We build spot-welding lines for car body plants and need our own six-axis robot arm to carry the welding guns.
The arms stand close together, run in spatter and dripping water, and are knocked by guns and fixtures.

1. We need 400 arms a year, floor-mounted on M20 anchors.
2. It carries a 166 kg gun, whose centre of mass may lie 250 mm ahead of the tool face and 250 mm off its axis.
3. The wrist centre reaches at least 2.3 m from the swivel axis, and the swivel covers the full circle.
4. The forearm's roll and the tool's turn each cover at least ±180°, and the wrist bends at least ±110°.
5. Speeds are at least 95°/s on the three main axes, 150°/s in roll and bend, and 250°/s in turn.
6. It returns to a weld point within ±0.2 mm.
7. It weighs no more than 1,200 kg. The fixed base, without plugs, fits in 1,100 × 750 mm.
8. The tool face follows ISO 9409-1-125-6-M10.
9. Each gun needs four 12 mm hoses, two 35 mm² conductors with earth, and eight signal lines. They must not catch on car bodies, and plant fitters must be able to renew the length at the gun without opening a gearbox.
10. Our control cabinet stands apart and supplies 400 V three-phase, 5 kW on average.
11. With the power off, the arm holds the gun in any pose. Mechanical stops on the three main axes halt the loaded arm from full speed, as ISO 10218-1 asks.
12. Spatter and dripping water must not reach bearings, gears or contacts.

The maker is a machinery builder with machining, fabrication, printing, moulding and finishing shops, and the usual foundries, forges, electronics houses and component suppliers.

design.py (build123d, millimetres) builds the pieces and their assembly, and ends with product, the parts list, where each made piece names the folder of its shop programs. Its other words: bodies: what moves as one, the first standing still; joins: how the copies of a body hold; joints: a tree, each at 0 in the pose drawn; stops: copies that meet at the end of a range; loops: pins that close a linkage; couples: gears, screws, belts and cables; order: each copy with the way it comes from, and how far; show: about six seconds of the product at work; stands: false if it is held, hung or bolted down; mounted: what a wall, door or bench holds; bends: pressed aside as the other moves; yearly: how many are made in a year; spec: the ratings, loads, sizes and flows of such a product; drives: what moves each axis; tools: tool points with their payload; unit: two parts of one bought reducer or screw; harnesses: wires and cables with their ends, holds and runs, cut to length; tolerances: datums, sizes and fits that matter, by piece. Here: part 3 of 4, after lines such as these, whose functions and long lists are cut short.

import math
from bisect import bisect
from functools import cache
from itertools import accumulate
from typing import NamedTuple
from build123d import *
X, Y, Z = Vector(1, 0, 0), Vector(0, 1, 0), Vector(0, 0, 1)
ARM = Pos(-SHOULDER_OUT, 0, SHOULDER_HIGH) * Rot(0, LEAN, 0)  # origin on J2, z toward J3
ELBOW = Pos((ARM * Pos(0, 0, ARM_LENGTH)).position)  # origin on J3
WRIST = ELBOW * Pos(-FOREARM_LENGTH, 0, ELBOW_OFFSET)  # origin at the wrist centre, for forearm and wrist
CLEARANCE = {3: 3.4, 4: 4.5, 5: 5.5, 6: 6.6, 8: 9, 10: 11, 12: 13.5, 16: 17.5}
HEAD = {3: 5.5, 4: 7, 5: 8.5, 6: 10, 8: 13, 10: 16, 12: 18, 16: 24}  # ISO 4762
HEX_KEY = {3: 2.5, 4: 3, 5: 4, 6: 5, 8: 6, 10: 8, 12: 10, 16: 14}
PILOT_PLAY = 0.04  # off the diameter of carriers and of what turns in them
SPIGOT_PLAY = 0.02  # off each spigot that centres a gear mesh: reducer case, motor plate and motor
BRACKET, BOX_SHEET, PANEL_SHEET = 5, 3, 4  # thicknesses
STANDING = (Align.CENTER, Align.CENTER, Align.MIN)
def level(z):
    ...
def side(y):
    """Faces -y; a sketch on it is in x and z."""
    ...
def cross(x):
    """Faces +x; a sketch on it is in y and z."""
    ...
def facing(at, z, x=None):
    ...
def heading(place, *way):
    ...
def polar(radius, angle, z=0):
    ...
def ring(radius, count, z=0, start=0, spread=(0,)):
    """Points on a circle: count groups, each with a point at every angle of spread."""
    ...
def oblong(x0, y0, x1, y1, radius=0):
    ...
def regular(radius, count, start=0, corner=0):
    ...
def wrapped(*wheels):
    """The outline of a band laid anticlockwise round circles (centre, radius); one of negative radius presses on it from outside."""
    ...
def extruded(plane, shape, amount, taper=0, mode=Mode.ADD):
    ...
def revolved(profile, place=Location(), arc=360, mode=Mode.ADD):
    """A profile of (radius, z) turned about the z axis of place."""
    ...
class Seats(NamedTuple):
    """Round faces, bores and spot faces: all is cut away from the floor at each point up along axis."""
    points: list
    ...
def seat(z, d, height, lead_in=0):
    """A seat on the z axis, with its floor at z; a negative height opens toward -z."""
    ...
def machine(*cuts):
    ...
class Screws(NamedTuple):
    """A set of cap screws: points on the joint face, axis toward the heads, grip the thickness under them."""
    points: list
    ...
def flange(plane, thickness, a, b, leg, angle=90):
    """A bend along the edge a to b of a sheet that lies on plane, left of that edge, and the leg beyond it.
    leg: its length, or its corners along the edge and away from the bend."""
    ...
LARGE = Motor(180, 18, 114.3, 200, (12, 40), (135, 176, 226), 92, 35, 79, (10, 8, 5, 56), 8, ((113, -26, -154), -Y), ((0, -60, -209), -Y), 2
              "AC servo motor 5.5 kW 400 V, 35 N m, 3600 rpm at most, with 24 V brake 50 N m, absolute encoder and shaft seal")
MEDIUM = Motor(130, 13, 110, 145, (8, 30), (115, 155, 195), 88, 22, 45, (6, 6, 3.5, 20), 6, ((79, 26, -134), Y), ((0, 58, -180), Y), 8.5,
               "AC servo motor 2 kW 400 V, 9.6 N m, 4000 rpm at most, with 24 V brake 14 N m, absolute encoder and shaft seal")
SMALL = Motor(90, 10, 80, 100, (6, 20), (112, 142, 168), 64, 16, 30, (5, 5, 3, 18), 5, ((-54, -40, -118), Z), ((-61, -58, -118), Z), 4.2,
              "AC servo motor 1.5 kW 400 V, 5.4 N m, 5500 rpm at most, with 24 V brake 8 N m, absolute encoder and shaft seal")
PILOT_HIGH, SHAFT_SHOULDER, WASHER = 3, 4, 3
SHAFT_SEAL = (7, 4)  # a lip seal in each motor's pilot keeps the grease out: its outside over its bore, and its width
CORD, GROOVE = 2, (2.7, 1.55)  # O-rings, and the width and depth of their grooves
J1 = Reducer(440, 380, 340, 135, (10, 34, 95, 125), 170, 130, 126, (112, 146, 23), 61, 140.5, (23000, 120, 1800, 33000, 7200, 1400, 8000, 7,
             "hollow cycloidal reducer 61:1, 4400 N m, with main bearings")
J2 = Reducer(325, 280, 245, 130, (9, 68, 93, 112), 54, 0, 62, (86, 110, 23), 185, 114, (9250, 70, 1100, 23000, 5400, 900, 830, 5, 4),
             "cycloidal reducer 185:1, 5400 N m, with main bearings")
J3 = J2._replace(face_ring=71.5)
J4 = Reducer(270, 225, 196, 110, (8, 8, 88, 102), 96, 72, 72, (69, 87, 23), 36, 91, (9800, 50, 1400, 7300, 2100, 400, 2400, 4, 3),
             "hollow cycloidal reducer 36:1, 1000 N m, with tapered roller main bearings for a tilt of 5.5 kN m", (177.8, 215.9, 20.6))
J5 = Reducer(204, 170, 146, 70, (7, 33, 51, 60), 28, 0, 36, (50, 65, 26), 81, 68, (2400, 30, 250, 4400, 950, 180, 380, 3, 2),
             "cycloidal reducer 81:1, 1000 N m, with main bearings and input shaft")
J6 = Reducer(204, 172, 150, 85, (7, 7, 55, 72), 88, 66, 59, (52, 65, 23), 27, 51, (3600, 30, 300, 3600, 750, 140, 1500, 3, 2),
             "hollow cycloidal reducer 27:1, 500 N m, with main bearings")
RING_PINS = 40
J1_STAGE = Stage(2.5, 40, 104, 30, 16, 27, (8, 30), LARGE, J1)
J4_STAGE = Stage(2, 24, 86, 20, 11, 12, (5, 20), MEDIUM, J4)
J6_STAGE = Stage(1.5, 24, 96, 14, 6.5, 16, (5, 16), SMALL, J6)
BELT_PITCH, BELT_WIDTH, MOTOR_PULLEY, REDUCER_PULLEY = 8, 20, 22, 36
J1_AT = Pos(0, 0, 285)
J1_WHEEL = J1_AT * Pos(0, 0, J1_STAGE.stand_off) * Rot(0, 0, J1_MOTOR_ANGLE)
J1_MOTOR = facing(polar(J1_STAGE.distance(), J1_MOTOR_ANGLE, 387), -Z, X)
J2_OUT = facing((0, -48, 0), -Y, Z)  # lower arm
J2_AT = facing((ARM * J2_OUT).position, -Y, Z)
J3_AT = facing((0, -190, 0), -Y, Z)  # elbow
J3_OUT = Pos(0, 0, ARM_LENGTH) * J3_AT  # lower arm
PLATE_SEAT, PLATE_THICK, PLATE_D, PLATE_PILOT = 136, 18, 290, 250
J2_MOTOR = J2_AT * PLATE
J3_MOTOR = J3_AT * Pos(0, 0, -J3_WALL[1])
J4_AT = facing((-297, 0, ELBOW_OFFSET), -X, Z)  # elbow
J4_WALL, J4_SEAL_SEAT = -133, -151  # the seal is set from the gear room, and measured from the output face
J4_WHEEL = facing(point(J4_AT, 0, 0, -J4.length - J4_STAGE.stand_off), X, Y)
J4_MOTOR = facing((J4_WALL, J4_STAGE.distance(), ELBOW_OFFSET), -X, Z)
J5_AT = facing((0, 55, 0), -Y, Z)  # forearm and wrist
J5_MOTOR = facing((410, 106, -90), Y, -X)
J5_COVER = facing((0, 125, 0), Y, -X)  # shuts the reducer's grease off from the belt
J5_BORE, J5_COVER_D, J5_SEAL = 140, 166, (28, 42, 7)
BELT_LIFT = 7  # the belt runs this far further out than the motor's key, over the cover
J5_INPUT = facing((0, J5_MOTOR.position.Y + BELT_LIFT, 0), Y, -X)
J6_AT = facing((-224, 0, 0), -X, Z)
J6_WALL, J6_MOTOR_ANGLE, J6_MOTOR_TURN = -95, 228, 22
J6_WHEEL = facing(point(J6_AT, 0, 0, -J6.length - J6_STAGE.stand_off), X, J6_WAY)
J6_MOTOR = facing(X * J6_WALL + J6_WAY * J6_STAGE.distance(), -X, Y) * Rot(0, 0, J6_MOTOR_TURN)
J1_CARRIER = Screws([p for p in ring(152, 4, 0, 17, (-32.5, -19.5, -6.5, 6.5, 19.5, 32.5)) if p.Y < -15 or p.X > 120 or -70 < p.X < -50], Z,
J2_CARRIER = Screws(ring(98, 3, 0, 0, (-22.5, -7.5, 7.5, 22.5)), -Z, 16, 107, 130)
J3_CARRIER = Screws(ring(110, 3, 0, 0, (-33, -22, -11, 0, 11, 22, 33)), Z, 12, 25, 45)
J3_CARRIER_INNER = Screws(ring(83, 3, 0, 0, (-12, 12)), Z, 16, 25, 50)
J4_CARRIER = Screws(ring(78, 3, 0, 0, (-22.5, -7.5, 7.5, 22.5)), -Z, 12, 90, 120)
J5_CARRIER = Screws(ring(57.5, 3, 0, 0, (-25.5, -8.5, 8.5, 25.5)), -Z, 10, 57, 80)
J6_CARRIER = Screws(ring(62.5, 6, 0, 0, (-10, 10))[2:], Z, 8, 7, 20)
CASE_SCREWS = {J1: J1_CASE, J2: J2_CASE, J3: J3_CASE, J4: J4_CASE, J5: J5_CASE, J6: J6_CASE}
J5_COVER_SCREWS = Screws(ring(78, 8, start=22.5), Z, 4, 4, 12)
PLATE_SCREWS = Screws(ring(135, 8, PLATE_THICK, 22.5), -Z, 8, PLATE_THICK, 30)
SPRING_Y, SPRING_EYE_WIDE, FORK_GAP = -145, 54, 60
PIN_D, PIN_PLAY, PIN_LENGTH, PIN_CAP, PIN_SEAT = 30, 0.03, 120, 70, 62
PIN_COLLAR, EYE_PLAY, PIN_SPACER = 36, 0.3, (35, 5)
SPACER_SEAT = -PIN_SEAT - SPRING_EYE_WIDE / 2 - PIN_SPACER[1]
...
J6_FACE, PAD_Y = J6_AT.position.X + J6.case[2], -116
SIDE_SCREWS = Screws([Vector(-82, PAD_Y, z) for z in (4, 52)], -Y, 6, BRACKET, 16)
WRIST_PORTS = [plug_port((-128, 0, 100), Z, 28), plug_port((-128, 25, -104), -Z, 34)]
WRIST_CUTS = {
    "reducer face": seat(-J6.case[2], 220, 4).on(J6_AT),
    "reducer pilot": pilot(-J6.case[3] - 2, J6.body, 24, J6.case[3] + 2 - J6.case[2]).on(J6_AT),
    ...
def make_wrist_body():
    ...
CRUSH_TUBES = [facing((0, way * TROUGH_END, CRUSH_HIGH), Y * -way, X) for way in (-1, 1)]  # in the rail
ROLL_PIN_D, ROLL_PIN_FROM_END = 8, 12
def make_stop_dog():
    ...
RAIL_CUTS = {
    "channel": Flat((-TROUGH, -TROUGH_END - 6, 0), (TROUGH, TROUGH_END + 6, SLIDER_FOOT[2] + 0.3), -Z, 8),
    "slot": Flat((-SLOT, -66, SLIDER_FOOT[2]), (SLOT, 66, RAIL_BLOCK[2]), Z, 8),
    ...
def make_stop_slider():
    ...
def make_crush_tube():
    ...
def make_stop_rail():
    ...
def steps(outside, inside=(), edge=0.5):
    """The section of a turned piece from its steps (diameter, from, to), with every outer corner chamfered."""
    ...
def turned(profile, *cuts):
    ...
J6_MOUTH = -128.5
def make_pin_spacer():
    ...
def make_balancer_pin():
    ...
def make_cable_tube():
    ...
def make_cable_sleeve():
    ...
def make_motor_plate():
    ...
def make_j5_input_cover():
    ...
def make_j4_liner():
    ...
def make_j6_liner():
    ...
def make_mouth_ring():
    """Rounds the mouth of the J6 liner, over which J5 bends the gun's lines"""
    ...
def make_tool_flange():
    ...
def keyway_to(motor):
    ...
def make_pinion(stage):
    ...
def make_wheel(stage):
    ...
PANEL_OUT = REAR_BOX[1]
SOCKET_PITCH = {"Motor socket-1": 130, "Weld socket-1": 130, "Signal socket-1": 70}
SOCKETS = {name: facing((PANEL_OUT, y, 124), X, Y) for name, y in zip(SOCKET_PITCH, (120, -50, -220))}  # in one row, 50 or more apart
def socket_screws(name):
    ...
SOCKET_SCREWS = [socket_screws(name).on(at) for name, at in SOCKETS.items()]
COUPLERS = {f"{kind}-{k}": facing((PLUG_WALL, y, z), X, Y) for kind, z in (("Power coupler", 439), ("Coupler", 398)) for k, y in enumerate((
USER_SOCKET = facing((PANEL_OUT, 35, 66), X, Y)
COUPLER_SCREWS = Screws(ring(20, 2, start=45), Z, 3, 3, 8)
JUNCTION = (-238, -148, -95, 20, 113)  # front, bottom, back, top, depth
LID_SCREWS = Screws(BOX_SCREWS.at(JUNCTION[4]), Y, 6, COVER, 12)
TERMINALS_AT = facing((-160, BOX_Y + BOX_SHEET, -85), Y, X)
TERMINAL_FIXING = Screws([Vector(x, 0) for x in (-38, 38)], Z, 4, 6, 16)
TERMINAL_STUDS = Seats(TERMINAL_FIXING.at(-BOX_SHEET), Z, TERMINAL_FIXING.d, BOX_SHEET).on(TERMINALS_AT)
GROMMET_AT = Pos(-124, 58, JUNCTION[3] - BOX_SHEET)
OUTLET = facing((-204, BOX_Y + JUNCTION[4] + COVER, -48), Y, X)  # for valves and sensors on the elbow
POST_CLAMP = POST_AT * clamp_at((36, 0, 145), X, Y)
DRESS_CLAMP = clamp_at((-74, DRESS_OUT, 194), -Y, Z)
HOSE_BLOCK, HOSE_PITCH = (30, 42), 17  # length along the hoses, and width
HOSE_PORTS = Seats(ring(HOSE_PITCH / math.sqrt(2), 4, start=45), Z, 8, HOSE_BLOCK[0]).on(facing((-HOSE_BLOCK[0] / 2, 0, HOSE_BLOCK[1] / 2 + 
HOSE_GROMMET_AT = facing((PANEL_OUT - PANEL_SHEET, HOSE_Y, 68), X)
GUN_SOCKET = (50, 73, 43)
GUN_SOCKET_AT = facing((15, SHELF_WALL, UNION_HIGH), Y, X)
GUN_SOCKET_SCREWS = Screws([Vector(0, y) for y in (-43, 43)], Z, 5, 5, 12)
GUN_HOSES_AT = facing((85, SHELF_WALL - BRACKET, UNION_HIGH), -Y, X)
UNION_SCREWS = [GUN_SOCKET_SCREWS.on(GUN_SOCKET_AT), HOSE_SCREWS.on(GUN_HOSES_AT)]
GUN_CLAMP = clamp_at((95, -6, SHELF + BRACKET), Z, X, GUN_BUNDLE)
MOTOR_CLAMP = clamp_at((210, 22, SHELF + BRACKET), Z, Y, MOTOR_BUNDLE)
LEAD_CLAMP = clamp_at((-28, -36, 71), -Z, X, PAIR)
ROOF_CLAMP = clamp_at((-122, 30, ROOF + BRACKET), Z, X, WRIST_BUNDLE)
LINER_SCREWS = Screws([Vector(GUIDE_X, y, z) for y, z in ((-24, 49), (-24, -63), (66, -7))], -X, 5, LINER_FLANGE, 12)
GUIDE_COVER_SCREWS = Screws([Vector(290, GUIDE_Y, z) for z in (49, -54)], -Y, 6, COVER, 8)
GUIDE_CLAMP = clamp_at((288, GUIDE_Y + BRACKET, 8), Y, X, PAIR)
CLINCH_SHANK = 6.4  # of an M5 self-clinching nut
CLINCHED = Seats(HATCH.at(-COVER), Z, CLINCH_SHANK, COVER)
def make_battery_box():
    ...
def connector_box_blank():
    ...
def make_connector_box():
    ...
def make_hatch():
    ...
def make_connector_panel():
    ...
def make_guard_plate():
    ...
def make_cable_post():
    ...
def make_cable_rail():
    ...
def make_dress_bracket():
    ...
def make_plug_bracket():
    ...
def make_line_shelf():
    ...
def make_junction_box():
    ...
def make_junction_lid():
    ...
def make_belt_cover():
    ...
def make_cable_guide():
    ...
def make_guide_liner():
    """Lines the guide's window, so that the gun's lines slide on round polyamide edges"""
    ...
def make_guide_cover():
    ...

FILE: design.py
def make_harness_guard():
    with BuildPart() as part:
        extruded(side(WEAR_SCREWS.points[0].Y), [(486, -84, 8), (640, -84, 60), (700, -52, 20), (700, 50, 20), (660, 62, 60), (486, 62, 8)], WEAR_SCREWS.grip)
        machine(WEAR_SCREWS.cleared())
    return part.part


def make_wrist_bracket():
    with BuildPart() as part:
        extruded(side(PAD_Y), [(-96, -14, 3), (-64, -22, 20), (-8, -28, 30), (28, -104, 4), (77, -104, 3), (77, -42, 3), (58, -42), (58, -36), (62, -36), (62, 50), (58, 50), (58, 56),
                               (62, 56), (62, 76, 3), (-44, 76), (-44, 62), (-50, 62), (-50, 66), (-66, 66), (-66, 62), (-72, 62), (-72, 76), (-96, 76, 3)], BRACKET)
        flange(side(PAD_Y), BRACKET, (-50, 66), (-66, 66), [(0, 0), (16, 0), (16, 60, 10), (-12, 97, 4), (-31, 97, 4), (-31, 50, 6), (0, 20, 10)], -90)  # holds the J6 leads
        flange(side(PAD_Y), BRACKET, (62, -36), (62, 50), [(0, 0), (86, 0), (86, 74, 5), (0, 74, 5)], -25)
        extruded(side(PAD_Y), oblong(-37, 55, 30, 65, 3), BRACKET, mode=Mode.SUBTRACT)
        machine(SIDE_SCREWS.cleared(), Seats([Vector(x, PAD_Y, z) for x in (42, 66) for z in (-54, -75)], -Y, 5.5, BRACKET), clamp_screws(PAIR, LEAD_CLAMP).tapped())
    return part.part


def make_encoder_board():
    with BuildPart() as part:
        Box(*BOARD_SIZE, BOARD_THICK, align=STANDING)
        machine(BOARD_SCREWS.cleared()._replace(d=3.2))
    return part.part


# ---------------------------------------------------------------- bought: motors
def bearing_size(motor):
    """Bore, outside and width of the rotor's bearings."""
    bore = 5 * (motor.shaft // 5 + 1)
    return bore, round(1.8 * bore), round(0.45 * bore)


def motor_bearing_places(motor):
    return [Pos(0, 0, z) for z in (-2 - bearing_size(motor)[2], -motor.ends[0])]


def socket_block(at, way, d, behind, foot):
    """A motor's angled socket with its mouth at a point."""
    outward = Vector(*at[:2]) - way * way.dot(Vector(at))
    extruded(Plane(facing(at, way, outward)).offset(-8), oblong(-foot, -d / 2 - 1, d / 2 + 1, d / 2 + 1, 2), -behind)
    revolved(steps([(d, -9, 0)]), facing(at, way))

@cache
def make_motor_stator(motor):
    bore, outside, wide = bearing_size(motor)
    half, (stator, brake, _) = motor.square / 2, motor.ends
    with BuildPart() as part:
        extruded(level(0), oblong(-half, -half, half, half, half / 6), -motor.flange)
        extruded(level(0), regular((half - 2) / math.cos(math.pi / 8), 8, 22.5, 3), -brake)
        revolved(steps([(motor.pilot - SPIGOT_PLAY, -1, PILOT_HIGH)]))
        if motor is SMALL:
            for root, (at, way) in (((-14, -44), motor.encoder), (motor.encoder[0][:2], motor.power)):
                extruded(level(at[2] - 8), wrapped((root, 8), (at[:2], 9)), -14)
                revolved(steps([(14, -9, 0)]), facing(at, way))
        else:
            socket_block(*motor.power, *((38, 44, 30) if motor is LARGE else (26, 44, 21)))
        face_groove(motor.pilot / 2 + CORD)
        gap = 0.3 * motor.square + 0.5
        revolved([(0, 5), (bore / 2 + 0.5, 5), (bore / 2 + 0.5, -2), (outside / 2, -2), (outside / 2, -2 - wide), (gap, -2 - wide), (gap, wide - stator), (outside / 2, wide - stator),
                  (outside / 2, -stator), (0.7 * half, -stator), (0.7 * half, -brake), (0, -brake)], mode=Mode.SUBTRACT)
        machine(motor.screws().cleared(), seat(PILOT_HIGH - SHAFT_SEAL[1], bore + SHAFT_SEAL[0], SHAFT_SEAL[1]))
    return part.part


@cache
def make_key(motor):
    with BuildPart() as part:
        with BuildSketch(cross(motor.shaft / 2 - motor.key[2])):
            with Locations((0, motor.shaft_length - 2 - motor.key[3] / 2)):
                SlotOverall(motor.key[3], motor.key[0], rotation=90)
        extrude(amount=motor.key[1])
    return part.part


@cache
def make_motor_rotor(motor):
    bore, _, wide = bearing_size(motor)
    stator, brake, cap = motor.ends
    with BuildPart() as part:
        revolved(steps([(9, 14 - cap, -brake), (bore - 0.04, -brake, wide + 3 - stator), (0.6 * motor.square, wide + 3 - stator, -5 - wide),
                        (bore - 0.04, -5 - wide, SHAFT_SHOULDER), (motor.shaft - 0.02, SHAFT_SHOULDER, motor.shaft_length)]))
        add(make_key(motor), mode=Mode.SUBTRACT)
        machine(motor.shaft_screw().tapped())
    return part.part


@cache
def make_ring(bore, outside, wide):
    return turned(steps([(outside, 0, wide)], [(bore, 0, wide)], 0.3))


def make_o_ring(radius, z):
    with BuildPart() as part:
        with Locations((0, 0, z)):
            Torus(radius, CORD / 2)
    return part.part


def face_groove(radius):
    revolved(oblong(radius - GROOVE[0] / 2, -GROOVE[1], radius + GROOVE[0] / 2, 0), mode=Mode.SUBTRACT)


def make_face_o_ring(radius):
    return make_o_ring(radius, CORD / 2 - GROOVE[1])


def make_motor_o_ring(motor):
    return make_face_o_ring(motor.pilot / 2 + CORD)


def make_motor_shaft_seal(motor):
    bore, ends = bearing_size(motor)[0], (PILOT_HIGH - SHAFT_SEAL[1], PILOT_HIGH)
    return turned(steps([(bore + SHAFT_SEAL[0], *ends)], [(bore - PILOT_PLAY, *ends)], 0.3))


def make_motor_brake(motor):
    return make_ring(bearing_size(motor)[0] + 1, 0.7 * motor.square, motor.ends[1] - motor.ends[0] - 4)


@cache
def make_motor_encoder(motor):
    _, brake, cap = motor.ends
    r = motor.cap / 2
    with BuildPart() as part:
        revolved([(5, -brake), (0.44 * motor.square, -brake), (0.44 * motor.square, -brake - 5), (r, -brake - 5), (r, -cap, 4), (r - 10, -cap), (r - 10, 1 - cap),
                  (0, 1 - cap), (0, 12 - cap), (5, 12 - cap)])
        if motor is not SMALL:
            at, way = motor.encoder
            extruded(Plane(facing(at, way, X)), oblong(-15, -10, 15, 10, 3), -20)
    return part.part


# ---------------------------------------------------------------- bought: reducers
def main_bearing_size(reducer):
    """Bore, outside and width."""
    return reducer.rollers or (reducer.carrier, reducer.carrier + 2 * round(0.3 * (reducer.body - reducer.carrier)), round(0.14 * reducer.length))


def layers(reducer):
    """Depths in a reducer: front bearing, front plate, rear plate and carrier's back; then the bearings' width and outside diameter."""
    _, outside, wide = main_bearing_size(reducer)
    front, rear, back = (round(f * reducer.length) for f in (0.34, 0.62, 0.82))
    return front - wide, front, rear, back, wide, outside


def post_outline(reducer, grow=0):
    inner, outer, half = reducer.posts
    with BuildSketch() as sketch:
        SlotArc(Edge.make_three_point_arc(*(polar((inner + outer) / 2, a) for a in (-half, 0, half))), outer - inner + 2 * grow)
    return [Rot(0, 0, a) * sketch.face() for a in (0, 120, 240)]


def crank_places(reducer):
    return [Pos(p) for p in ring(reducer.crank_radius, 3, start=60)]


def crank_d(reducer):
    return round(0.085 * reducer.carrier)


@cache
def make_reducer_case(reducer):
    nose, top, under, tail = reducer.case
    _, front, rear, _, _, seat_d = layers(reducer)
    with BuildPart() as part:
        outside = [(reducer.body - SPIGOT_PLAY, -tail, -under), (reducer.d, -under, -top), (reducer.body, -top, -nose)]
        revolved(steps(outside[:3 if top > nose else 2], [(seat_d, -tail, -rear), (seat_d - 2, -rear, -front), (seat_d, -front, -nose)], 1))
        with Locations(ring(seat_d / 2 - 1, RING_PINS, -rear, 4.5)):
            Cylinder(reducer.body / 110, rear - front, align=STANDING)
        revolved(oblong(reducer.body / 2 - GROOVE[1], -GROOVE[0] / 2, reducer.body / 2, GROOVE[0] / 2), Pos(0, 0, -(under + tail) / 2), mode=Mode.SUBTRACT)
        machine(CASE_SCREWS[reducer].cleared())
        if reducer is J1:  # the flange is relieved between its screws
            machine(Seats(ring(reducer.d / 2 + 14, 16, -top - 24), Z, 60, 24))
    return part.part


def make_case_o_ring(reducer):
    return make_o_ring(reducer.body / 2 - GROOVE[1] + CORD / 2, -sum(reducer.case[2:]) / 2)


def make_reducer_carrier(reducer, *screws):
    nose, front, rear, back, _, _ = layers(reducer)
    journal, face = main_bearing_size(reducer)[0] - PILOT_PLAY, reducer.carrier - PILOT_PLAY
    output = [(journal, -front, 0.1 - nose), (face, 0.1 - nose, 0)] if reducer.rollers else [(face, -front, 0)]
    with BuildPart() as part:
        for plate in (output, [(journal, -back, -rear)]):
            revolved(steps(plate, [(reducer.sun + 0.04, plate[0][1], plate[-1][2])]))
        extrude([Pos(0, 0, -rear) * post for post in post_outline(reducer)], rear - front, dir=Z)
        face_groove(reducer.face_ring)
        machine(Seats([at.position - Z * back for at in crank_places(reducer)], Z, crank_d(reducer), back - front + 6),
                *(s.tapped() if s.axis == Z else s.cleared() for s in screws))
    return part.part


@cache
def make_cycloid_disc(reducer):
    _, front, rear, _, _, seat_d = layers(reducer)
    pin = reducer.body / 110
    rim = seat_d / 2 - 1.2 - pin
    with BuildPart() as part:
        with BuildSketch():
            Circle(rim)
            Circle(reducer.sun / 2 + 2, mode=Mode.SUBTRACT)
            with Locations(ring(rim + pin, RING_PINS - 1)):
                Circle(1.8 * pin, mode=Mode.SUBTRACT)
            with Locations(crank_places(reducer)):
                Circle(0.7 * crank_d(reducer), mode=Mode.SUBTRACT)
            add(post_outline(reducer, 1.5), mode=Mode.SUBTRACT)
        extrude(amount=(rear - front) / 2 - 0.5)
    return part.part


def disc_places(reducer):
    _, front, rear, *_ = layers(reducer)
    return [Pos(0, 0, -z) for z in (rear, (front + rear) / 2 - 0.5)]


@cache
def make_crankshaft(reducer):
    _, front, rear, back, _, _ = layers(reducer)
    d = crank_d(reducer)
    return turned(steps([(2 * reducer.crank_radius - reducer.sun - 0.4, -reducer.length, -back - 2), (d, -back - 2, -rear), (1.4 * d, -rear, -front), (d, -front, 6 - front)]))


def make_main_bearing(reducer):
    bore, outside, wide = main_bearing_size(reducer)
    return make_ring(bore + 0.04, outside, wide)


def main_bearing_places(reducer):
    _, front, rear, _, wide, _ = layers(reducer)
    return [Pos(0, 0, -z) for z in (front, rear + wide)]


def make_output_seal(reducer):
    return turned(steps([(layers(reducer)[5], -reducer.case[0] - 6, -reducer.case[0] - 1)], [(reducer.carrier - PILOT_PLAY, -reducer.case[0] - 6, -reducer.case[0] - 1)]))


def sun_steps(reducer, low, high):
    """The outside of an input; its collar runs between the carrier's two plates."""
    _, front, rear, *_ = layers(reducer)
    return [(reducer.sun - PILOT_PLAY, low, 0.1 - rear), (reducer.sun + 3.6, 0.1 - rear, -0.1 - front), (reducer.sun - PILOT_PLAY, -0.1 - front, high)]


def make_centre_gear(stage, low, high, wheel):
    """The hollow input of a reducer; wheel: where the centre wheel sits on it."""
    return turned(steps(sun_steps(stage.reducer, low, high), [(stage.reducer.bore, low, high)], 0.3), stage.screws().tapped().on(wheel))


def make_input_gear():
    """The input of a J2 or J3 reducer, in the motor's frame."""
    with BuildPart() as part:
        end, web = LARGE.shaft_length, LARGE.shaft_length + LARGE.shaft_screw().grip
        revolved(steps([(J2.sun - PILOT_PLAY, 8, 92)], [(LARGE.shaft, 8, end), (CLEARANCE[LARGE.end_screw], end, web), (20, web, 92)]))
        extruded(level(0), oblong(0, -LARGE.key[0] / 2, keyway_to(LARGE), LARGE.key[0] / 2), end, mode=Mode.SUBTRACT)
    return part.part


PULLEY_FROM, PULLEY_TO = 22, MEDIUM.shaft_length + 0.5


def make_input_shaft():
    with BuildPart() as part:
        revolved(steps([(J5.sun - PILOT_PLAY, -BELT_LIFT, PULLEY_FROM), (MEDIUM.shaft - 0.02, PULLEY_FROM, MEDIUM.shaft_length)]))
        revolved(steps(sun_steps(J5, -60, -6), edge=0.3), J5_INPUT.inverse() * J5_AT)
        add(make_key(MEDIUM), mode=Mode.SUBTRACT)
        machine(MEDIUM.shaft_screw().tapped())
    return part.part


def pulley_radius(teeth):
    return teeth * BELT_PITCH / (2 * math.pi) - 0.69


def make_pulley(teeth, start, lift=0):
    """lift: how far its teeth stand out over the shaft's end, round the end washer."""
    r, low, high = pulley_radius(teeth), PULLEY_FROM + lift, PULLEY_TO + lift
    hub, recess = ([(40, start, low)], [(30, PULLEY_TO, high)]) if lift else ([], [])
    with BuildPart() as part:
        revolved(steps([*hub, (2 * r + 7, low, low + 1.5), (2 * r, low + 1.5, high)], [(MEDIUM.shaft, start, PULLEY_TO), *recess], 0.3))
        with Locations(ring(r - 0.9, teeth, low + 1.5, 180 / teeth)):
            Cylinder(2.6, 30, align=STANDING, mode=Mode.SUBTRACT)
        extruded(level(0), oblong(0, -MEDIUM.key[0] / 2, keyway_to(MEDIUM), MEDIUM.key[0] / 2), 100, mode=Mode.SUBTRACT)
    return part.part


def belt_loop(grow):
    """The way round both pulleys and behind the idler, grow outside the belt's toothed face."""
    return wrapped(((0, 0), pulley_radius(REDUCER_PULLEY) + grow), ((IDLER_AT.position.X, IDLER_AT.position.Y), grow - BELT_BACK - IDLER_D / 2),
                   ((BELT_SPAN, 0), pulley_radius(MOTOR_PULLEY) + grow))


def make_belt():
    with BuildPart() as part:
        for grow, mode in ((BELT_BACK, Mode.ADD), (0, Mode.SUBTRACT)):
            extruded(level(CHEEK_Y + PULLEY_FROM + BELT_LIFT + 2 - BELT_RIM), belt_loop(grow), BELT_WIDTH, mode=mode)
    return part.part


def make_belt_idler():
    return turned(steps([(24, 0, 1.3), (IDLER_D + 8, 1.3, 2.7), (IDLER_D, 2.7, 23.3), (IDLER_D + 8, 23.3, 25)], edge=0.3), IDLER_SCREW.cleared(), IDLER_SCREW.spot_faced(2))


# ---------------------------------------------------------------- bought: the rest
def make_spring_rod():
    return turned([(0, 92), (ROD_D / 2, 92), (ROD_D / 2, 396), (36, 396), (36, 408), (0, 408)])


def make_spring_gaiter():
    """Aluminised cloth that hangs from the cylinder's nose and keeps spatter off the rod; in the last 20 degrees of lean the eye gathers it up."""
    folds = [(GAITER_D / 2 - 2 * (k % 2 and k > 1), -SPRING_MOUTH - GAITER_LONG * (k - 1) / 9) for k in range(11)]
    return turned([*folds, *((r - 0.6, z) for r, z in folds[::-1])])


def make_spring_eye():
    with BuildPart() as part:
        slab(cross(-26), [(-72, -72, 70), (72, -72, 70), (72, 30, 40), (34, 92, 6), (-34, 92, 6), (-72, 30, 40)], 52, 3)
        Cylinder(PIN_COLLAR / 2, SPRING_EYE_WIDE, rotation=(0, 90, 0))
        Cylinder(PIN_D / 2, SPRING_EYE_WIDE, rotation=(0, 90, 0), mode=Mode.SUBTRACT)
    return part.part


def make_spring_cylinder():
    end, nose, guide = GAITER_LONG / 9 - SPRING_MOUTH, GAITER_D / 2 - 0.6, ROD_D / 2 + 0.05
    with BuildPart() as part:
        revolved([(0, -56), (50, -56, 8), (50, end, 2), (nose, end), (nose, -SPRING_MOUTH), (guide, -SPRING_MOUTH), (guide, -262), (41, -262), (41, -70), (0, -70)])
        with Locations(ring(42, 6, end - 5, 30)):  # the heads of the gland's screws
            Cylinder(5, 5, align=STANDING)
        slab(cross(-24), [(-36, -60), (36, -60), (36, 36, 34), (-36, 36, 34)], 48, 2)
        Cylinder(PIN_COLLAR / 2, SPRING_EYE_WIDE, rotation=(0, 90, 0))
        Cylinder(PIN_D / 2, SPRING_EYE_WIDE, rotation=(0, 90, 0), mode=Mode.SUBTRACT)
    return part.part


@cache
def make_screw(d, length):
    with BuildPart() as part:
        revolved([(0, -length), (0.44 * d, -length), (d / 2, 0.06 * d - length), (d / 2, 0), (HEAD[d] / 2, 0), (HEAD[d] / 2, 0.9 * d), (HEAD[d] / 2 - 0.1 * d, d), (0, d)])
        extruded(level(d), regular(HEX_KEY[d] / math.sqrt(3), 6), -0.55 * d, mode=Mode.SUBTRACT)
    return part.part


def make_clinch_nut():
    return turned([(2.5, -0.9), (CLINCH_SHANK / 2, -0.9), (CLINCH_SHANK / 2, 0), (4.35, 0), (4.35, 2), (2.5, 2)])


def make_plug(d):
    with BuildPart() as part:
        revolved(steps([(d, -d, 0)]))
        extruded(level(0), regular(d / 2 / math.sqrt(3), 6), -0.4 * d, mode=Mode.SUBTRACT)
    return part.part


def make_terminal_stud():
    return turned([(0, 0), (2, 0), (2, 15.5), (1.55, 16), (0, 16)])


def make_terminal_nut():
    with BuildPart() as part:
        extruded(level(0), regular(7 / math.sqrt(3), 6), 3.2)
        revolved([(0, 3.2), (3.3, 3.2), (2.8, 5), (0, 5)])
        Cylinder(2, 5, align=STANDING, mode=Mode.SUBTRACT)
    return part.part


@cache
def make_earth_stud():
    with BuildPart() as part:
        revolved(steps([(EARTH.d, -EARTH.length, 16)]))
        for z in (0, EARTH_COLLAR + 2 * RING_THICK):
            extruded(level(z), regular(10 / math.sqrt(3), 6), EARTH_COLLAR)
    return part.part


def make_strike_screw():
    d, length, head = STRIKE_SCREW.d, STRIKE_SCREW.length, STRIKE_SINK.d
    with BuildPart() as part:
        revolved([(0, -length), (0.44 * d, -length), (d / 2, 0.06 * d - length), (d / 2, (d - head) / 2), (head / 2, 0), (0, 0)])
        extruded(level(0), regular(4 / math.sqrt(3), 6), -2.6, mode=Mode.SUBTRACT)
    return part.part


@cache
def make_clamp(bore):
    screws, half = clamp_screws(bore, Location()), bore / 2 + CLAMP_WALL
    wide, long, foot = half + 12, 22 if bore > 30 else 14, -clamp_height(bore)
    with BuildPart() as part:
        extruded(level(foot), oblong(-long / 2, -wide, long / 2, wide, 3), screws.grip)
        extruded(cross(-long / 2), [(-half, foot), (half, foot), (half, half, half - 0.5), (-half, half, half - 0.5)], long)
        Cylinder(bore / 2, long, rotation=(0, 90, 0), mode=Mode.SUBTRACT)
        machine(screws.cleared())
    return part.part


def make_panel_socket(name):
    half, fixing = SOCKET_PITCH[name] / 2 - 5, socket_screws(name)
    with BuildPart() as lever:
        extruded(cross(-half - 1.2), [(-6, 10, 3), (8, 10, 3), (40, 44, 3), (32, 52, 3), (-6, 40, 3)], 2 * half + 2.4)
        extruded(level(0), oblong(-half, -10, half, 30), 60, mode=Mode.SUBTRACT)
    with BuildPart() as part:
        extruded(level(0), oblong(-half - 10, -21.5, half + 10, 21.5, 4), fixing.grip)
        extruded(level(0), oblong(-half, -21.5, half, 21.5, 4), 28)
        extruded(level(0), oblong(5 - half, -17, half - 5, 17, 3), -4)
        extruded(level(14), oblong(5 - half, -17, half - 5, 17, 3), 14, mode=Mode.SUBTRACT)
        add(lever.part)
        machine(fixing.cleared())
    return part.part


def make_gun_socket():
    long, wide, high = GUN_SOCKET
    foot = GUN_SOCKET_SCREWS.grip
    with BuildPart() as part:
        extruded(level(0), oblong(-long / 2, -wide / 2 - 13, long / 2, wide / 2 + 13, 6), foot)
        extruded(cross(-long / 2), [(-wide / 2, 0), (wide / 2, 0), (wide / 2, foot + high, 4), (-wide / 2, foot + high, 4)], long)
        machine(GUN_SOCKET_SCREWS.cleared())
    return part.part


COUPLER_ENDS = (-18, 18)


def make_coupler():
    with BuildPart() as part:
        extruded(level(0), oblong(-17.5, -17.5, 17.5, 17.5, 3), COUPLER_SCREWS.grip)
        revolved(steps([(26, *COUPLER_ENDS)]))
        machine(COUPLER_SCREWS.cleared())
    return part.part


def make_hose_block():
    long, wide = HOSE_BLOCK
    with BuildPart() as part:
        extruded(level(0), oblong(-long / 2, -33, long / 2, 33, 3), HOSE_SCREWS.grip)
        extruded(level(0), oblong(-long / 2, -wide / 2, long / 2, wide / 2, 2), wide + 3)
        machine(HOSE_PORTS, HOSE_SCREWS.cleared())
    return part.part


def make_battery():
    with BuildPart() as part:
        extruded(level(0), oblong(-12, -56, 12, 56, 4), BATTERY_SCREWS.grip)
        extruded(level(0), oblong(-30, -36, 30, 36, 4), 24)
        machine(BATTERY_SCREWS.cleared())
    return part.part


def make_terminal_strip():
    with BuildPart() as part:
        extruded(level(0), oblong(-44, -10, 44, 10, 2), TERMINAL_FIXING.grip)
        extruded(level(0), oblong(-30, -10, 30, 10), 18)
        machine(TERMINAL_FIXING.cleared())
    return part.part


def make_grommet(bore, hole, sheet):
    r = hole / 2
    return turned([(bore / 2, -2), (r, -2), (r + 1, 0), (r, 0), (r, sheet), (r + 2, sheet), (r + 2, sheet + 2), (bore / 2, sheet + 2)])


def make_box_seal():
    """Foam strip, as squeezed: round the panel, along the foot and over the neck"""
    front, left, right = REAR_BOX[0] + COVER, REAR_BOX[2] + COVER, REAR_BOX[3] - COVER
    with BuildPart() as part:
        for x in (front, PANEL_OUT - PANEL_SHEET):
            half = (-NECK_HALF - 12, NECK_HALF + 12) if x == front else (left, right)
            extruded(cross(x), [(half[0], FOOT_TOP), (half[1], FOOT_TOP), (half[1], BOX_TOP, COVER), (half[0], BOX_TOP, COVER)], PANEL_SHEET)
        extruded(cross(front), oblong(-NECK_HALF + 2, FOOT_TOP, NECK_HALF - 2, BOX_TOP), PANEL_SHEET, mode=Mode.SUBTRACT)
        extruded(cross(PANEL_OUT), oblong(left + 3, FOOT_TOP, right - 3, BOX_TOP - 2), -PANEL_SHEET, mode=Mode.SUBTRACT)
        for s, y in ((-1, left), (1, right)):
            extruded(level(FOOT_TOP), [(front, s * (NECK_HALF + 8)), (front, y), (PANEL_OUT, y), (PANEL_OUT, y - 3 * s), (front + 3, y - 3 * s), (front + 3, s * (NECK_HALF + 8))], 8)
        for inset, mode in ((0, Mode.ADD), (4, Mode.SUBTRACT)):
            extruded(level(BOX_TOP), oblong(BRIDGE[1] + 5 + inset, inset - NECK_HALF, front + PANEL_SHEET, NECK_HALF - inset), -3, mode=mode)
        add([base_skin(), connector_box_blank()], mode=Mode.SUBTRACT)
    return part.part


SPACER_LONG = JUNCTION[4] - BOX_SHEET
SPACER_THREAD = Screws([Vector(0, 0, SPACER_LONG)], Z, 6, COVER, 12)


def make_spacer():
    with BuildPart() as part:
        extruded(level(0), regular(10 / math.sqrt(3), 6), SPACER_LONG)
        revolved(steps([(BOX_SCREWS.d, -BOX_SCREWS.length, 1)]))
        machine(SPACER_THREAD.tapped())
    return part.part


def make_zero_mark():
    with BuildPart() as part:
        extruded(level(0), oblong(-8, -17, 8, 17, 1), 1.5)
        extruded(level(1.2), oblong(-8, -0.4, 8, 0.4), 1, mode=Mode.SUBTRACT)
    return part.part


# ---------------------------------------------------------------- where everything sits
REDUCERS = {"J1": (J1, J1_AT, J1_AT), "J2": (J2, J2_AT, ARM * J2_OUT), "J3": (J3, ELBOW * J3_AT, ARM * J3_OUT),  # size, case, carrier
            "J4": (J4, ELBOW * J4_AT, ELBOW * J4_AT), "J5": (J5, WRIST * J5_AT, WRIST * J5_AT), "J6": (J6, WRIST * J6_AT, WRIST * J6_AT)}
MOTORS = {"J1": (LARGE, J1_MOTOR), "J2": (LARGE, J2_MOTOR), "J3": (LARGE, ELBOW * J3_MOTOR),
          "J4": (MEDIUM, ELBOW * J4_MOTOR), "J5": (MEDIUM, WRIST * J5_MOTOR), "J6": (SMALL, WRIST * J6_MOTOR)}
STAGES = {"J1": (J1_STAGE, J1_WHEEL), "J4": (J4_STAGE, ELBOW * J4_WHEEL), "J6": (J6_STAGE, WRIST * J6_WHEEL)}
CARRIER_SCREWS = {"J1": [J1_CARRIER], "J2": [J2_CARRIER], "J3": [J3_CARRIER, J3_CARRIER_INNER], "J4": [J4_CARRIER], "J5": [J5_CARRIER], "J6": [J6_CARRIER]}
LINKS = ["base", "swivel", "lower arm", "elbow", "forearm", "wrist", "flange"]
ON = dict(zip(REDUCERS, LINKS))
MOVES = dict(zip(REDUCERS, LINKS[1:]))
MOTOR_ON = {**ON, "J1": "swivel", "J3": "elbow"}
CASE_ON = {**ON, "J3": "elbow"}
CARRIER_ON = {**MOVES, "J3": "lower arm"}


def rotor_at(axis):
    """A pinion turns a gap toward its wheel."""
    at = MOTORS[axis][1]
    if axis not in STAGES:
        return at
    stage, wheel = STAGES[axis]
    return facing(at.position, heading(at, Z), heading(wheel, X)) * Rot(0, 0, 180 / stage.pinion)


def wheel_on_gear(axis):
    return REDUCERS[axis][1].inverse() * STAGES[axis][1]


CLAMPS = {  # bore, place, link
    "Trunk clamp-1": (TRUNK_BUNDLE, BASE_CLAMP, "base"), "Trunk clamp-2": (TRUNK_BUNDLE, GUARD_CLAMP, "swivel"), "Harness clamp-1": (BUNDLE, POST_CLAMP, "swivel"),
    "Harness clamp-2": (BUNDLE, ARM * ARM_CLAMPS[0], "lower arm"), "Harness clamp-3": (BUNDLE, ARM * ARM_CLAMPS[1], "lower arm"),
    "Harness clamp-4": (BUNDLE, ELBOW * DRESS_CLAMP, "elbow"),
    "Wrist harness clamp-1": (WRIST_BUNDLE, ELBOW * ROOF_CLAMP, "elbow"), "Wrist harness clamp-2": (WRIST_BUNDLE, WRIST * FOREARM_CLAMP, "forearm"),
    "Cable clamp-1": (PAIR, WRIST * GUIDE_CLAMP, "forearm"), "Conduit clamp-1": (CONDUIT, ELBOW * TOOL_LINE_CLAMP, "elbow"),
    "Cable clamp-2": (PAIR, WRIST * LEAD_CLAMP, "wrist"), "Gun line clamp-1": (GUN_BUNDLE, ELBOW * GUN_CLAMP, "elbow"),
    "Motor lead clamp-1": (MOTOR_BUNDLE, ELBOW * MOTOR_CLAMP, "elbow"),
}
PORTS = [(BASE_PORT, "base"), *((p, "swivel") for p in SWIVEL_PORTS), *((p.on(ARM), "lower arm") for p in ARM_PORTS),
         *((p.on(ELBOW), "elbow") for p in ELBOW_PORTS), *((p.on(WRIST), "forearm") for p in FOREARM_PORTS), *((p.on(WRIST), "wrist") for p in WRIST_PORTS)]
EARTH_STUDS = [*((Pos(at), "base") for at in EARTH.points), *((frame * facing(at, studs.axis), link) for link, (studs, frame) in BONDS.items() for at in studs.points)]
BLANKED = [cuts["fixture holes"] for cuts in (FOREARM_CUTS, WRIST_CUTS)]

SCREWS = {  # each name: its sets, with their links
    **{f"{axis} case screw": [(CASE_SCREWS[size].on(at), CASE_ON[axis])] for axis, (size, at, _) in REDUCERS.items()},
    **{f"{axis} carrier screw": [(CARRIER_SCREWS[axis][0].on(at), CARRIER_ON[axis])] for axis, (_, _, at) in REDUCERS.items()},
    **{f"{axis} motor screw": [(motor.screws().on(at), MOTOR_ON[axis])] for axis, (motor, at) in MOTORS.items()},
    **{f"{axis} wheel screw": [(stage.screws().on(at), f"{axis} input")] for axis, (stage, at) in STAGES.items()},
    **{f"{axis} shaft screw": [(MOTORS[axis][0].shaft_screw().on(rotor_at(axis)), f"{axis} rotor")] for axis in MOTORS if axis != "J5"},
    "J5 shaft screw": [(MEDIUM.shaft_screw().on(WRIST * at), link) for at, link in ((J5_MOTOR, "J5 rotor"), (J5_INPUT, "J5 input"))],
    "J3 inner carrier screw": [(J3_CARRIER_INNER.on(ARM * J3_OUT), "lower arm")],
    "Motor plate screw": [(PLATE_SCREWS.on(J2_MOTOR), "swivel")],
    "Input cover screw": [(J5_COVER_SCREWS.on(WRIST * J5_COVER), "forearm")],
    "Pin screw": [(PIN_SCREWS.on(LOWER_PIN), "swivel"), (PIN_SCREWS.on(ARM * UPPER_PIN), "lower arm")],
    "Tube screw": [(TUBE_SCREWS, "base")],
    "Sleeve screw": [(SLEEVE_SCREWS, "swivel")],
    "Stop rail screw": [(STOP_RAIL.on(STOP_AT), "base")],
    "Dog screw": [(DOG_SCREWS.on(DOG_AT), "swivel")],
    "Buffer screw": [(BUFFER_SCREW.on(ARM * at), "lower arm") for at in BUFFERS.values()],
    "Box screw": [(FRONT_COVER, "base"), (REAR_COVER, "base"), (PANEL, "base"), (LID_SCREWS.on(ELBOW), "elbow")],
    "Hatch screw": [(HATCH, "base")],
    "Socket screw": [(s, "base") for s in SOCKET_SCREWS],
    "Coupler screw": [(COUPLER_SCREWS.on(ELBOW * at), "elbow") for at in COUPLERS.values()] + [(COUPLER_SCREWS.on(USER_SOCKET), "base"), (COUPLER_SCREWS.on(ELBOW * OUTLET), "elbow")],
    "Board screw": [(BOARD_SCREWS.on(BOARD_AT), "base")],
    "Cover screw": [(BATTERY_SCREWS.on(BATTERY_AT), "base"), (GUARD_PLATE, "swivel"), (BELT_COVER.on(WRIST * BELT_LINE), "forearm"),
                    (HOSE_SCREWS.on(HOSE_BLOCK_AT), "base"), *((s.on(ELBOW), "elbow") for s in UNION_SCREWS), (LINER_SCREWS.on(WRIST), "forearm")],
    "Post screw": [*((POST_SCREWS.on(at), "swivel") for at in POSTS), (DRESS_SCREWS.on(ELBOW), "elbow"), (SHELF_SCREWS.on(ELBOW), "elbow"), (SHELF_FOOT.on(ELBOW), "elbow")],
    "Bracket screw": [(RAIL_SCREWS.on(ARM), "lower arm"), (ROOF_SCREWS.on(ELBOW), "elbow"), (GUIDE_SCREWS.on(WRIST), "forearm"), (SIDE_SCREWS.on(WRIST), "wrist"),
                      (WEAR_SCREWS.on(WRIST), "forearm")],
    "Guide cover screw": [(GUIDE_COVER_SCREWS.on(WRIST), "forearm")],
    "Idler screw": [(IDLER_SCREW.on(WRIST * BELT_LINE * IDLER_AT), "forearm")],
    **{f"{kind} screw": [(clamp_screws(bore, at), link) for name, (bore, at, link) in CLAMPS.items() if name.startswith(kind)]
       for kind in ("Trunk clamp", "Harness clamp", "Wrist harness clamp", "Cable clamp", "Conduit clamp", "Gun line clamp", "Motor lead clamp")},
}


def screws(name):
    return [facing(at, s.axis) * make_screw(s.d, s.length) for s, _ in SCREWS[name] for at in s.at(s.grip)]


def motors(size):
    return [axis for axis, (motor, _) in MOTORS.items() if motor is size]


if __name__ == "__main__":
    pin, pin_spacer, input_gear, plug = make_balancer_pin(), make_pin_spacer(), make_input_gear(), make_plug(10)
    coupler, spacer, mark, nut = make_coupler(), make_spacer(), make_zero_mark(), make_clinch_nut()
    post, crush_tube, hose_block = make_cable_post(), make_crush_tube(), make_hose_block()
    j2_buffer, j3_buffer, strike_plate, strike_screw = make_j2_crush_buffer(), make_j3_crush_buffer(), make_strike_plate(), make_strike_screw()
    assembly = Compound(children=[
        Location() * make_base(),  # Base-1
        Location() * make_swivel(),  # Swivel-1
        ARM * make_lower_arm(),  # Lower arm-1
        ELBOW * make_elbow_housing(),  # Elbow housing-1
        WRIST * make_forearm(),  # Forearm-1
        WRIST * make_wrist_body(),  # Wrist body-1
        WRIST * J6_AT * make_tool_flange(),  # Tool flange-1
        DOG_AT * make_stop_dog(),  # Stop dog-1
        STOP_AT * make_stop_rail(),  # Stop rail-1
        STOP_AT * make_stop_slider(),  # Stop slider-1
        *[STOP_AT * at * crush_tube for at in CRUSH_TUBES],  # Crush tube
        *[at * pin for at in (LOWER_PIN, ARM * UPPER_PIN)],  # Balancer pin
        *[at * Pos(0, 0, SPACER_SEAT) * pin_spacer for at in (LOWER_PIN, ARM * UPPER_PIN)],  # Pin spacer
        J2_MOTOR * make_motor_plate(),  # Motor plate-1
        WRIST * J5_COVER * make_j5_input_cover(),  # J5 input cover-1
        Location() * make_cable_tube(),  # Cable tube-1
        Location() * make_cable_sleeve(),  # Cable sleeve-1
        ELBOW * J4_AT * make_j4_liner(),  # J4 liner-1
        WRIST * J6_AT * make_j6_liner(),  # J6 liner-1
        WRIST * J6_AT * Pos(0, 0, J6_MOUTH) * make_mouth_ring(),  # Mouth ring-1
        rotor_at("J1") * make_pinion(J1_STAGE),  # J1 pinion-1
        STAGES["J1"][1] * make_wheel(J1_STAGE),  # J1 centre gear-1
        rotor_at("J4") * make_pinion(J4_STAGE),  # J4 pinion-1
        STAGES["J4"][1] * make_wheel(J4_STAGE),  # J4 centre gear-1
        rotor_at("J6") * make_pinion(J6_STAGE),  # J6 pinion-1
        STAGES["J6"][1] * make_wheel(J6_STAGE),  # J6 centre gear-1
        Location() * make_battery_box(),  # Battery box-1
        Location() * make_connector_box(),  # Connector box-1
        Location() * make_connector_panel(),  # Connector panel-1
        Location() * make_hatch(),  # Hatch-1
        Location() * make_guard_plate(),  # Guard plate-1
        *[at * post for at in POSTS],  # Cable post
        ARM * make_cable_rail(),  # Cable rail-1
        ELBOW * make_dress_bracket(),  # Dress bracket-1
        ELBOW * make_plug_bracket(),  # Plug bracket-1
        ELBOW * make_line_shelf(),  # Line shelf-1
        ELBOW * make_junction_box(),  # Junction box-1
        ELBOW * make_junction_lid(),  # Junction lid-1
        WRIST * BELT_LINE * make_belt_cover(),  # Belt cover-1
        WRIST * make_cable_guide(),  # Cable guide-1
        WRIST * make_guide_liner(),  # Guide liner-1
        WRIST * make_guide_cover(),  # Guide cover-1
        WRIST * make_harness_guard(),  # Harness guard-1
        WRIST * make_wrist_bracket(),  # Wrist bracket-1
        BOARD_AT * make_encoder_board(),  # Encoder board-1
        *[MOTORS[axis][1] * make_motor_stator(LARGE) for axis in motors(LARGE)],  # Large motor stator
        *[rotor_at(axis) * make_motor_rotor(LARGE) for axis in motors(LARGE)],  # Large motor rotor
        *[MOTORS[axis][1] * at * make_ring(*bearing_size(LARGE)) for axis in motors(LARGE) for at in motor_bearing_places(LARGE)],  # Large motor bearing
        *[MOTORS[axis][1] * Pos(0, 0, -LARGE.ends[1]) * make_motor_brake(LARGE) for axis in motors(LARGE)],  # Large motor brake
        *[MOTORS[axis][1] * make_motor_encoder(LARGE) for axis in motors(LARGE)],  # Large motor encoder
        *[MOTORS[axis][1] * make_motor_o_ring(LARGE) for axis in motors(LARGE)],  # Large motor O-ring
        *[MOTORS[axis][1] * make_motor_shaft_seal(LARGE) for axis in motors(LARGE)],  # Large motor shaft seal
        *[rotor_at(axis) * make_key(LARGE) for axis in motors(LARGE)],  # Large key
        *[MOTORS[axis][1] * make_motor_stator(MEDIUM) for axis in motors(MEDIUM)],  # Medium motor stator
        *[rotor_at(axis) * make_motor_rotor(MEDIUM) for axis in motors(MEDIUM)],  # Medium motor rotor
        *[MOTORS[axis][1] * at * make_ring(*bearing_size(MEDIUM)) for axis in motors(MEDIUM) for at in motor_bearing_places(MEDIUM)],  # Medium motor bearing
        *[MOTORS[axis][1] * Pos(0, 0, -MEDIUM.ends[1]) * make_motor_brake(MEDIUM) for axis in motors(MEDIUM)],  # Medium motor brake
        *[MOTORS[axis][1] * make_motor_encoder(MEDIUM) for axis in motors(MEDIUM)],  # Medium motor encoder
        *[MOTORS[axis][1] * make_motor_o_ring(MEDIUM) for axis in motors(MEDIUM)],  # Medium motor O-ring
        *[MOTORS[axis][1] * make_motor_shaft_seal(MEDIUM) for axis in motors(MEDIUM)],  # Medium motor shaft seal
        *[rotor_at(axis) * make_key(MEDIUM) for axis in motors(MEDIUM)],  # Medium key
        *[MOTORS[axis][1] * make_motor_stator(SMALL) for axis in motors(SMALL)],  # Small motor stator
        *[rotor_at(axis) * make_motor_rotor(SMALL) for axis in motors(SMALL)],  # Small motor rotor
        *[MOTORS[axis][1] * at * make_ring(*bearing_size(SMALL)) for axis in motors(SMALL) for at in motor_bearing_places(SMALL)],  # Small motor bearing
        *[MOTORS[axis][1] * Pos(0, 0, -SMALL.ends[1]) * make_motor_brake(SMALL) for axis in motors(SMALL)],  # Small motor brake
        *[MOTORS[axis][1] * make_motor_encoder(SMALL) for axis in motors(SMALL)],  # Small motor encoder
        *[MOTORS[axis][1] * make_motor_o_ring(SMALL) for axis in motors(SMALL)],  # Small motor O-ring
        *[MOTORS[axis][1] * make_motor_shaft_seal(SMALL) for axis in motors(SMALL)],  # Small motor shaft seal
        *[rotor_at(axis) * make_key(SMALL) for axis in motors(SMALL)],  # Small key
        J1_AT * make_reducer_case(J1),  # J1 reducer case-1
        J1_AT * make_output_seal(J1),  # J1 output seal-1
        J1_AT * make_case_o_ring(J1),  # J1 case O-ring-1
        *[J1_AT * at * make_main_bearing(J1) for at in main_bearing_places(J1)],  # J1 main bearing
        J1_AT * make_reducer_carrier(J1, *CARRIER_SCREWS["J1"]),  # J1 reducer carrier-1
        *[J1_AT * at * make_cycloid_disc(J1) for at in disc_places(J1)],  # J1 cycloid disc
        *[J1_AT * at * make_crankshaft(J1) for at in crank_places(J1)],  # J1 crankshaft
        J2_AT * make_reducer_case(J2),  # J2 reducer case-1
        J2_AT * make_output_seal(J2),  # J2 output seal-1
        J2_AT * make_case_o_ring(J2),  # J2 case O-ring-1
        *[J2_AT * at * make_main_bearing(J2) for at in main_bearing_places(J2)],  # J2 main bearing
        ARM * J2_OUT * make_reducer_carrier(J2, *CARRIER_SCREWS["J2"]),  # J2 reducer carrier-1
        *[ARM * J2_OUT * at * make_cycloid_disc(J2) for at in disc_places(J2)],  # J2 cycloid disc
        *[ARM * J2_OUT * at * make_crankshaft(J2) for at in crank_places(J2)],  # J2 crankshaft
        ELBOW * J3_AT * make_reducer_case(J3),  # J3 reducer case-1
        ELBOW * J3_AT * make_output_seal(J3),  # J3 output seal-1
        ELBOW * J3_AT * make_case_o_ring(J3),  # J3 case O-ring-1
        *[ELBOW * J3_AT * at * make_main_bearing(J3) for at in main_bearing_places(J3)],  # J3 main bearing
        ARM * J3_OUT * make_reducer_carrier(J3, *CARRIER_SCREWS["J3"]),  # J3 reducer carrier-1
        *[ARM * J3_OUT * at * make_cycloid_disc(J3) for at in disc_places(J3)],  # J3 cycloid disc
        *[ARM * J3_OUT * at * make_crankshaft(J3) for at in crank_places(J3)],  # J3 crankshaft
        ELBOW * J4_AT * make_reducer_case(J4),  # J4 reducer case-1
        ELBOW * J4_AT * make_output_seal(J4),  # J4 output seal-1
        ELBOW * J4_AT * make_case_o_ring(J4),  # J4 case O-ring-1
        *[ELBOW * J4_AT * at * make_main_bearing(J4) for at in main_bearing_places(J4)],  # J4 main bearing
        ELBOW * J4_AT * make_reducer_carrier(J4, *CARRIER_SCREWS["J4"]),  # J4 reducer carrier-1
        *[ELBOW * J4_AT * at * make_cycloid_disc(J4) for at in disc_places(J4)],  # J4 cycloid disc
        *[ELBOW * J4_AT * at * make_crankshaft(J4) for at in crank_places(J4)],  # J4 crankshaft
        WRIST * J5_AT * make_reducer_case(J5),  # J5 reducer case-1
        WRIST * J5_AT * make_output_seal(J5),  # J5 output seal-1
        WRIST * J5_AT * make_case_o_ring(J5),  # J5 case O-ring-1
        *[WRIST * J5_AT * at * make_main_bearing(J5) for at in main_bearing_places(J5)],  # J5 main bearing
        WRIST * J5_AT * make_reducer_carrier(J5, *CARRIER_SCREWS["J5"]),  # J5 reducer carrier-1
        *[WRIST * J5_AT * at * make_cycloid_disc(J5) for at in disc_places(J5)],  # J5 cycloid disc
        *[WRIST * J5_AT * at * make_crankshaft(J5) for at in crank_places(J5)],  # J5 crankshaft
        WRIST * J6_AT * make_reducer_case(J6),  # J6 reducer case-1
        WRIST * J6_AT * make_output_seal(J6),  # J6 output seal-1
        WRIST * J6_AT * make_case_o_ring(J6),  # J6 case O-ring-1
        *[WRIST * J6_AT * at * make_main_bearing(J6) for at in main_bearing_places(J6)],  # J6 main bearing
        WRIST * J6_AT * make_reducer_carrier(J6, *CARRIER_SCREWS["J6"]),  # J6 reducer carrier-1
        *[WRIST * J6_AT * at * make_cycloid_disc(J6) for at in disc_places(J6)],  # J6 cycloid disc
        *[WRIST * J6_AT * at * make_crankshaft(J6) for at in crank_places(J6)],  # J6 crankshaft
        REDUCERS["J1"][2] * make_face_o_ring(J1.face_ring),  # J1 carrier O-ring-1
        REDUCERS["J2"][2] * make_face_o_ring(J2.face_ring),  # J2 carrier O-ring-1
        REDUCERS["J3"][2] * make_face_o_ring(J3.face_ring),  # J3 carrier O-ring-1
        REDUCERS["J4"][2] * make_face_o_ring(J4.face_ring),  # J4 carrier O-ring-1
        REDUCERS["J5"][2] * make_face_o_ring(J5.face_ring),  # J5 carrier O-ring-1
        REDUCERS["J6"][2] * make_face_o_ring(J6.face_ring),  # J6 carrier O-ring-1
        J2_MOTOR * make_o_ring((PLATE_PILOT + CORD) / 2, PLATE_THICK + CORD / 2),  # Motor plate O-ring-1
        WRIST * J5_COVER * make_o_ring((J5_BORE + CORD) / 2, -CORD / 2),  # Cover O-ring-1
        Location() * make_o_ring((TUBE_RECESS - CORD) / 2, TUBE_SEAT + CORD / 2),  # Tube O-ring-1
        WRIST * J6_AT * make_o_ring(32.05 + CORD / 2, 2.5 + GROOVE[1] - CORD / 2),  # Liner O-ring-1
        J1_AT * make_centre_gear(J1_STAGE, -J1.length, J1_STAGE.stand_off, wheel_on_gear("J1")),  # J1 reducer input-1
        J2_MOTOR * input_gear,  # J2 reducer input-1
        ELBOW * J3_MOTOR * input_gear,  # J3 reducer input-1
        ELBOW * J4_AT * make_centre_gear(J4_STAGE, -J4.length - J4_STAGE.stand_off, -4, wheel_on_gear("J4")),  # J4 reducer input-1
        WRIST * J5_INPUT * make_input_shaft(),  # J5 reducer input-1
        WRIST * J6_AT * make_centre_gear(J6_STAGE, -J6.length - J6_STAGE.stand_off, -4, wheel_on_gear("J6")),  # J6 reducer input-1
        WRIST * J5_INPUT * make_key(MEDIUM),  # Medium key-3
        rotor_at("J1") * Pos(0, 0, LARGE.shaft_length + 0.5) * make_ring(9, 42, WASHER),  # Large end washer-1
        *[at * Pos(0, 0, PULLEY_TO) * make_ring(6.6, 28, WASHER) for at in (rotor_at("J4"), rotor_at("J5"), WRIST * J5_INPUT)],  # Medium end washer
        rotor_at("J6") * Pos(0, 0, SMALL.shaft_length + 0.5) * make_ring(5.5, 22, WASHER),  # Small end washer-1
        WRIST * J5_MOTOR * make_pulley(MOTOR_PULLEY, SHAFT_SHOULDER, BELT_LIFT),  # Motor pulley-1
        WRIST * J5_INPUT * make_pulley(REDUCER_PULLEY, PULLEY_FROM),  # Driven pulley-1
        WRIST * BELT_LINE * make_belt(),  # Toothed belt-1
        WRIST * BELT_LINE * IDLER_AT * make_belt_idler(),  # Belt idler-1
        Pos(0, 0, HUB_TOP - 12) * make_ring(120, 140, 12),  # J1 tube seal-1
        ELBOW * J4_AT * Pos(0, 0, J4_SEAL_SEAT) * make_ring(70, 85, 8),  # J4 liner seal-1
        WRIST * facing((J6_WALL - 14, 0, 0), X) * make_ring(64, 80, 8),  # J6 liner seal-1
        WRIST * J5_COVER * Pos(0, 0, 1) * make_ring(*J5_SEAL),  # J5 input seal-1
        SPRING_ROD * make_spring_rod(),  # Balancer rod-1
        SPRING_ROD * make_spring_eye(),  # Balancer eye-1
        SPRING_CYLINDER * make_spring_cylinder(),  # Balancer cylinder-1
        SPRING_CYLINDER * make_spring_gaiter(),  # Balancer gaiter-1
        *[ARM * at * j2_buffer for name, at in BUFFERS.items() if name.startswith("J2")],  # J2 crush buffer
        *[ARM * at * j3_buffer for name, at in BUFFERS.items() if name.startswith("J3")],  # J3 crush buffer
        *[ELBOW * at * strike_plate for at in ELBOW_PADS],  # Strike plate
        *[ELBOW * at * Pos(0, 0, STRIKE_THICK) * strike_screw for at in ELBOW_PADS],  # Strike screw
        *[facing(port.points[0] - port.axis * 6, port.axis) * plug for port, _ in PORTS],  # Grease plug
        *[at * make_clamp(bore) for bore, at, _ in CLAMPS.values() if bore == TRUNK_BUNDLE],  # Trunk clamp
        *[at * make_clamp(bore) for bore, at, _ in CLAMPS.values() if bore == BUNDLE],  # Harness clamp
        *[at * make_clamp(bore) for bore, at, _ in CLAMPS.values() if bore == WRIST_BUNDLE],  # Wrist harness clamp
        *[at * make_clamp(bore) for bore, at, _ in CLAMPS.values() if bore == PAIR],  # Cable clamp
        ELBOW * TOOL_LINE_CLAMP * make_clamp(CONDUIT),  # Conduit clamp-1
        ELBOW * GUN_CLAMP * make_clamp(GUN_BUNDLE),  # Gun line clamp-1
        ELBOW * MOTOR_CLAMP * make_clamp(MOTOR_BUNDLE),  # Motor lead clamp-1
        SOCKETS["Motor socket-1"] * make_panel_socket("Motor socket-1"),  # Motor socket-1
        SOCKETS["Signal socket-1"] * make_panel_socket("Signal socket-1"),  # Signal socket-1
        SOCKETS["Weld socket-1"] * make_panel_socket("Weld socket-1"),  # Weld socket-1
        *[ELBOW * COUPLERS[f"Power coupler-{k}"] * coupler for k in (1, 2)],  # Power coupler
        *[at * coupler for at in (ELBOW * COUPLERS["Coupler-1"], ELBOW * COUPLERS["Coupler-2"], USER_SOCKET, ELBOW * OUTLET)],  # Coupler
        *[at * hose_block for at in (HOSE_BLOCK_AT, ELBOW * GUN_HOSES_AT)],  # Hose block
        ELBOW * GUN_SOCKET_AT * make_gun_socket(),  # Gun socket-1
        HOSE_GROMMET_AT * make_grommet(HOSE_BUNDLE, HOSE_BUNDLE + 8, PANEL_SHEET),  # Hose grommet-1
        Location() * make_box_seal(),  # Box seal-1
        *[STOP_AT * facing(at, -X) * make_ring(5, ROLL_PIN_D, RAIL_BLOCK[0]) for at in RAIL_CUTS["pin holes"].points],  # Roll pin
        BATTERY_AT * make_battery(),  # Battery-1
        ELBOW * TERMINALS_AT * make_terminal_strip(),  # Terminal strip-1
        ELBOW * GROMMET_AT * make_grommet(14, 20, BOX_SHEET),  # Grommet-1
        *[ELBOW * facing(at, Y) * spacer for at in BOX_SCREWS.at(BOX_SHEET)],  # Spacer
        *[at * mark for at in (ELBOW * ELBOW_MARK, WRIST * FOREARM_MARK)],  # Zero mark
        *[facing(at, -Z) * nut for at in CLINCHED.points],  # Clinch nut
        *[WRIST * facing(at - holes.axis, holes.axis) * make_plug(8) for holes in BLANKED for at in holes.points],  # Blanking plug
        *[ELBOW * facing(at, Y) * make_terminal_stud() for at in TERMINAL_STUDS.points],  # Terminal stud
        *[ELBOW * TERMINALS_AT * Pos(at) * make_terminal_nut() for at in TERMINAL_FIXING.at(TERMINAL_FIXING.grip)],  # Terminal nut
        *[at * make_earth_stud() for at, _ in EARTH_STUDS],  # Earth stud
        *screws("J1 case screw"),  # J1 case screw
        *screws("J2 case screw"),  # J2 case screw
        *screws("J3 case screw"),  # J3 case screw
        *screws("J4 case screw"),  # J4 case screw
        *screws("J5 case screw"),  # J5 case screw
        *screws("J6 case screw"),  # J6 case screw
        *screws("J1 carrier screw"),  # J1 carrier screw
        *screws("J2 carrier screw"),  # J2 carrier screw
        *screws("J3 carrier screw"),  # J3 carrier screw
        *screws("J4 carrier screw"),  # J4 carrier screw
        *screws("J5 carrier screw"),  # J5 carrier screw
        *screws("J6 carrier screw"),  # J6 carrier screw
        *screws("J1 motor screw"),  # J1 motor screw
        *screws("J2 motor screw"),  # J2 motor screw
        *screws("J3 motor screw"),  # J3 motor screw
        *screws("J4 motor screw"),  # J4 motor screw
        *screws("J5 motor screw"),  # J5 motor screw
        *screws("J6 motor screw"),  # J6 motor screw
        *screws("J1 wheel screw"),  # J1 wheel screw
        *screws("J4 wheel screw"),  # J4 wheel screw
        *screws("J6 wheel screw"),  # J6 wheel screw
        *screws("J1 shaft screw"),  # J1 shaft screw
        *screws("J2 shaft screw"),  # J2 shaft screw
        *screws("J3 shaft screw"),  # J3 shaft screw
        *screws("J4 shaft screw"),  # J4 shaft screw
        *screws("J5 shaft screw"),  # J5 shaft screw
        *screws("J6 shaft screw"),  # J6 shaft screw
        *screws("J3 inner carrier screw"),  # J3 inner carrier screw
        *screws("Motor plate screw"),  # Motor plate screw
        *screws("Pin screw"),  # Pin screw
        *screws("Tube screw"),  # Tube screw
        *screws("Sleeve screw"),  # Sleeve screw
        *screws("Stop rail screw"),  # Stop rail screw
        *screws("Dog screw"),  # Dog screw
        *screws("Buffer screw"),  # Buffer screw
        *screws("Box screw"),  # Box screw
        *screws("Hatch screw"),  # Hatch screw
        *screws("Socket screw"),  # Socket screw
        *screws("Coupler screw"),  # Coupler screw
        *screws("Board screw"),  # Board screw
        *screws("Cover screw"),  # Cover screw
        *screws("Post screw"),  # Post screw
        *screws("Bracket screw"),  # Bracket screw
        *screws("Input cover screw"),  # Input cover screw
        *screws("Guide cover screw"),  # Guide cover screw
        *screws("Idler screw"),  # Idler screw
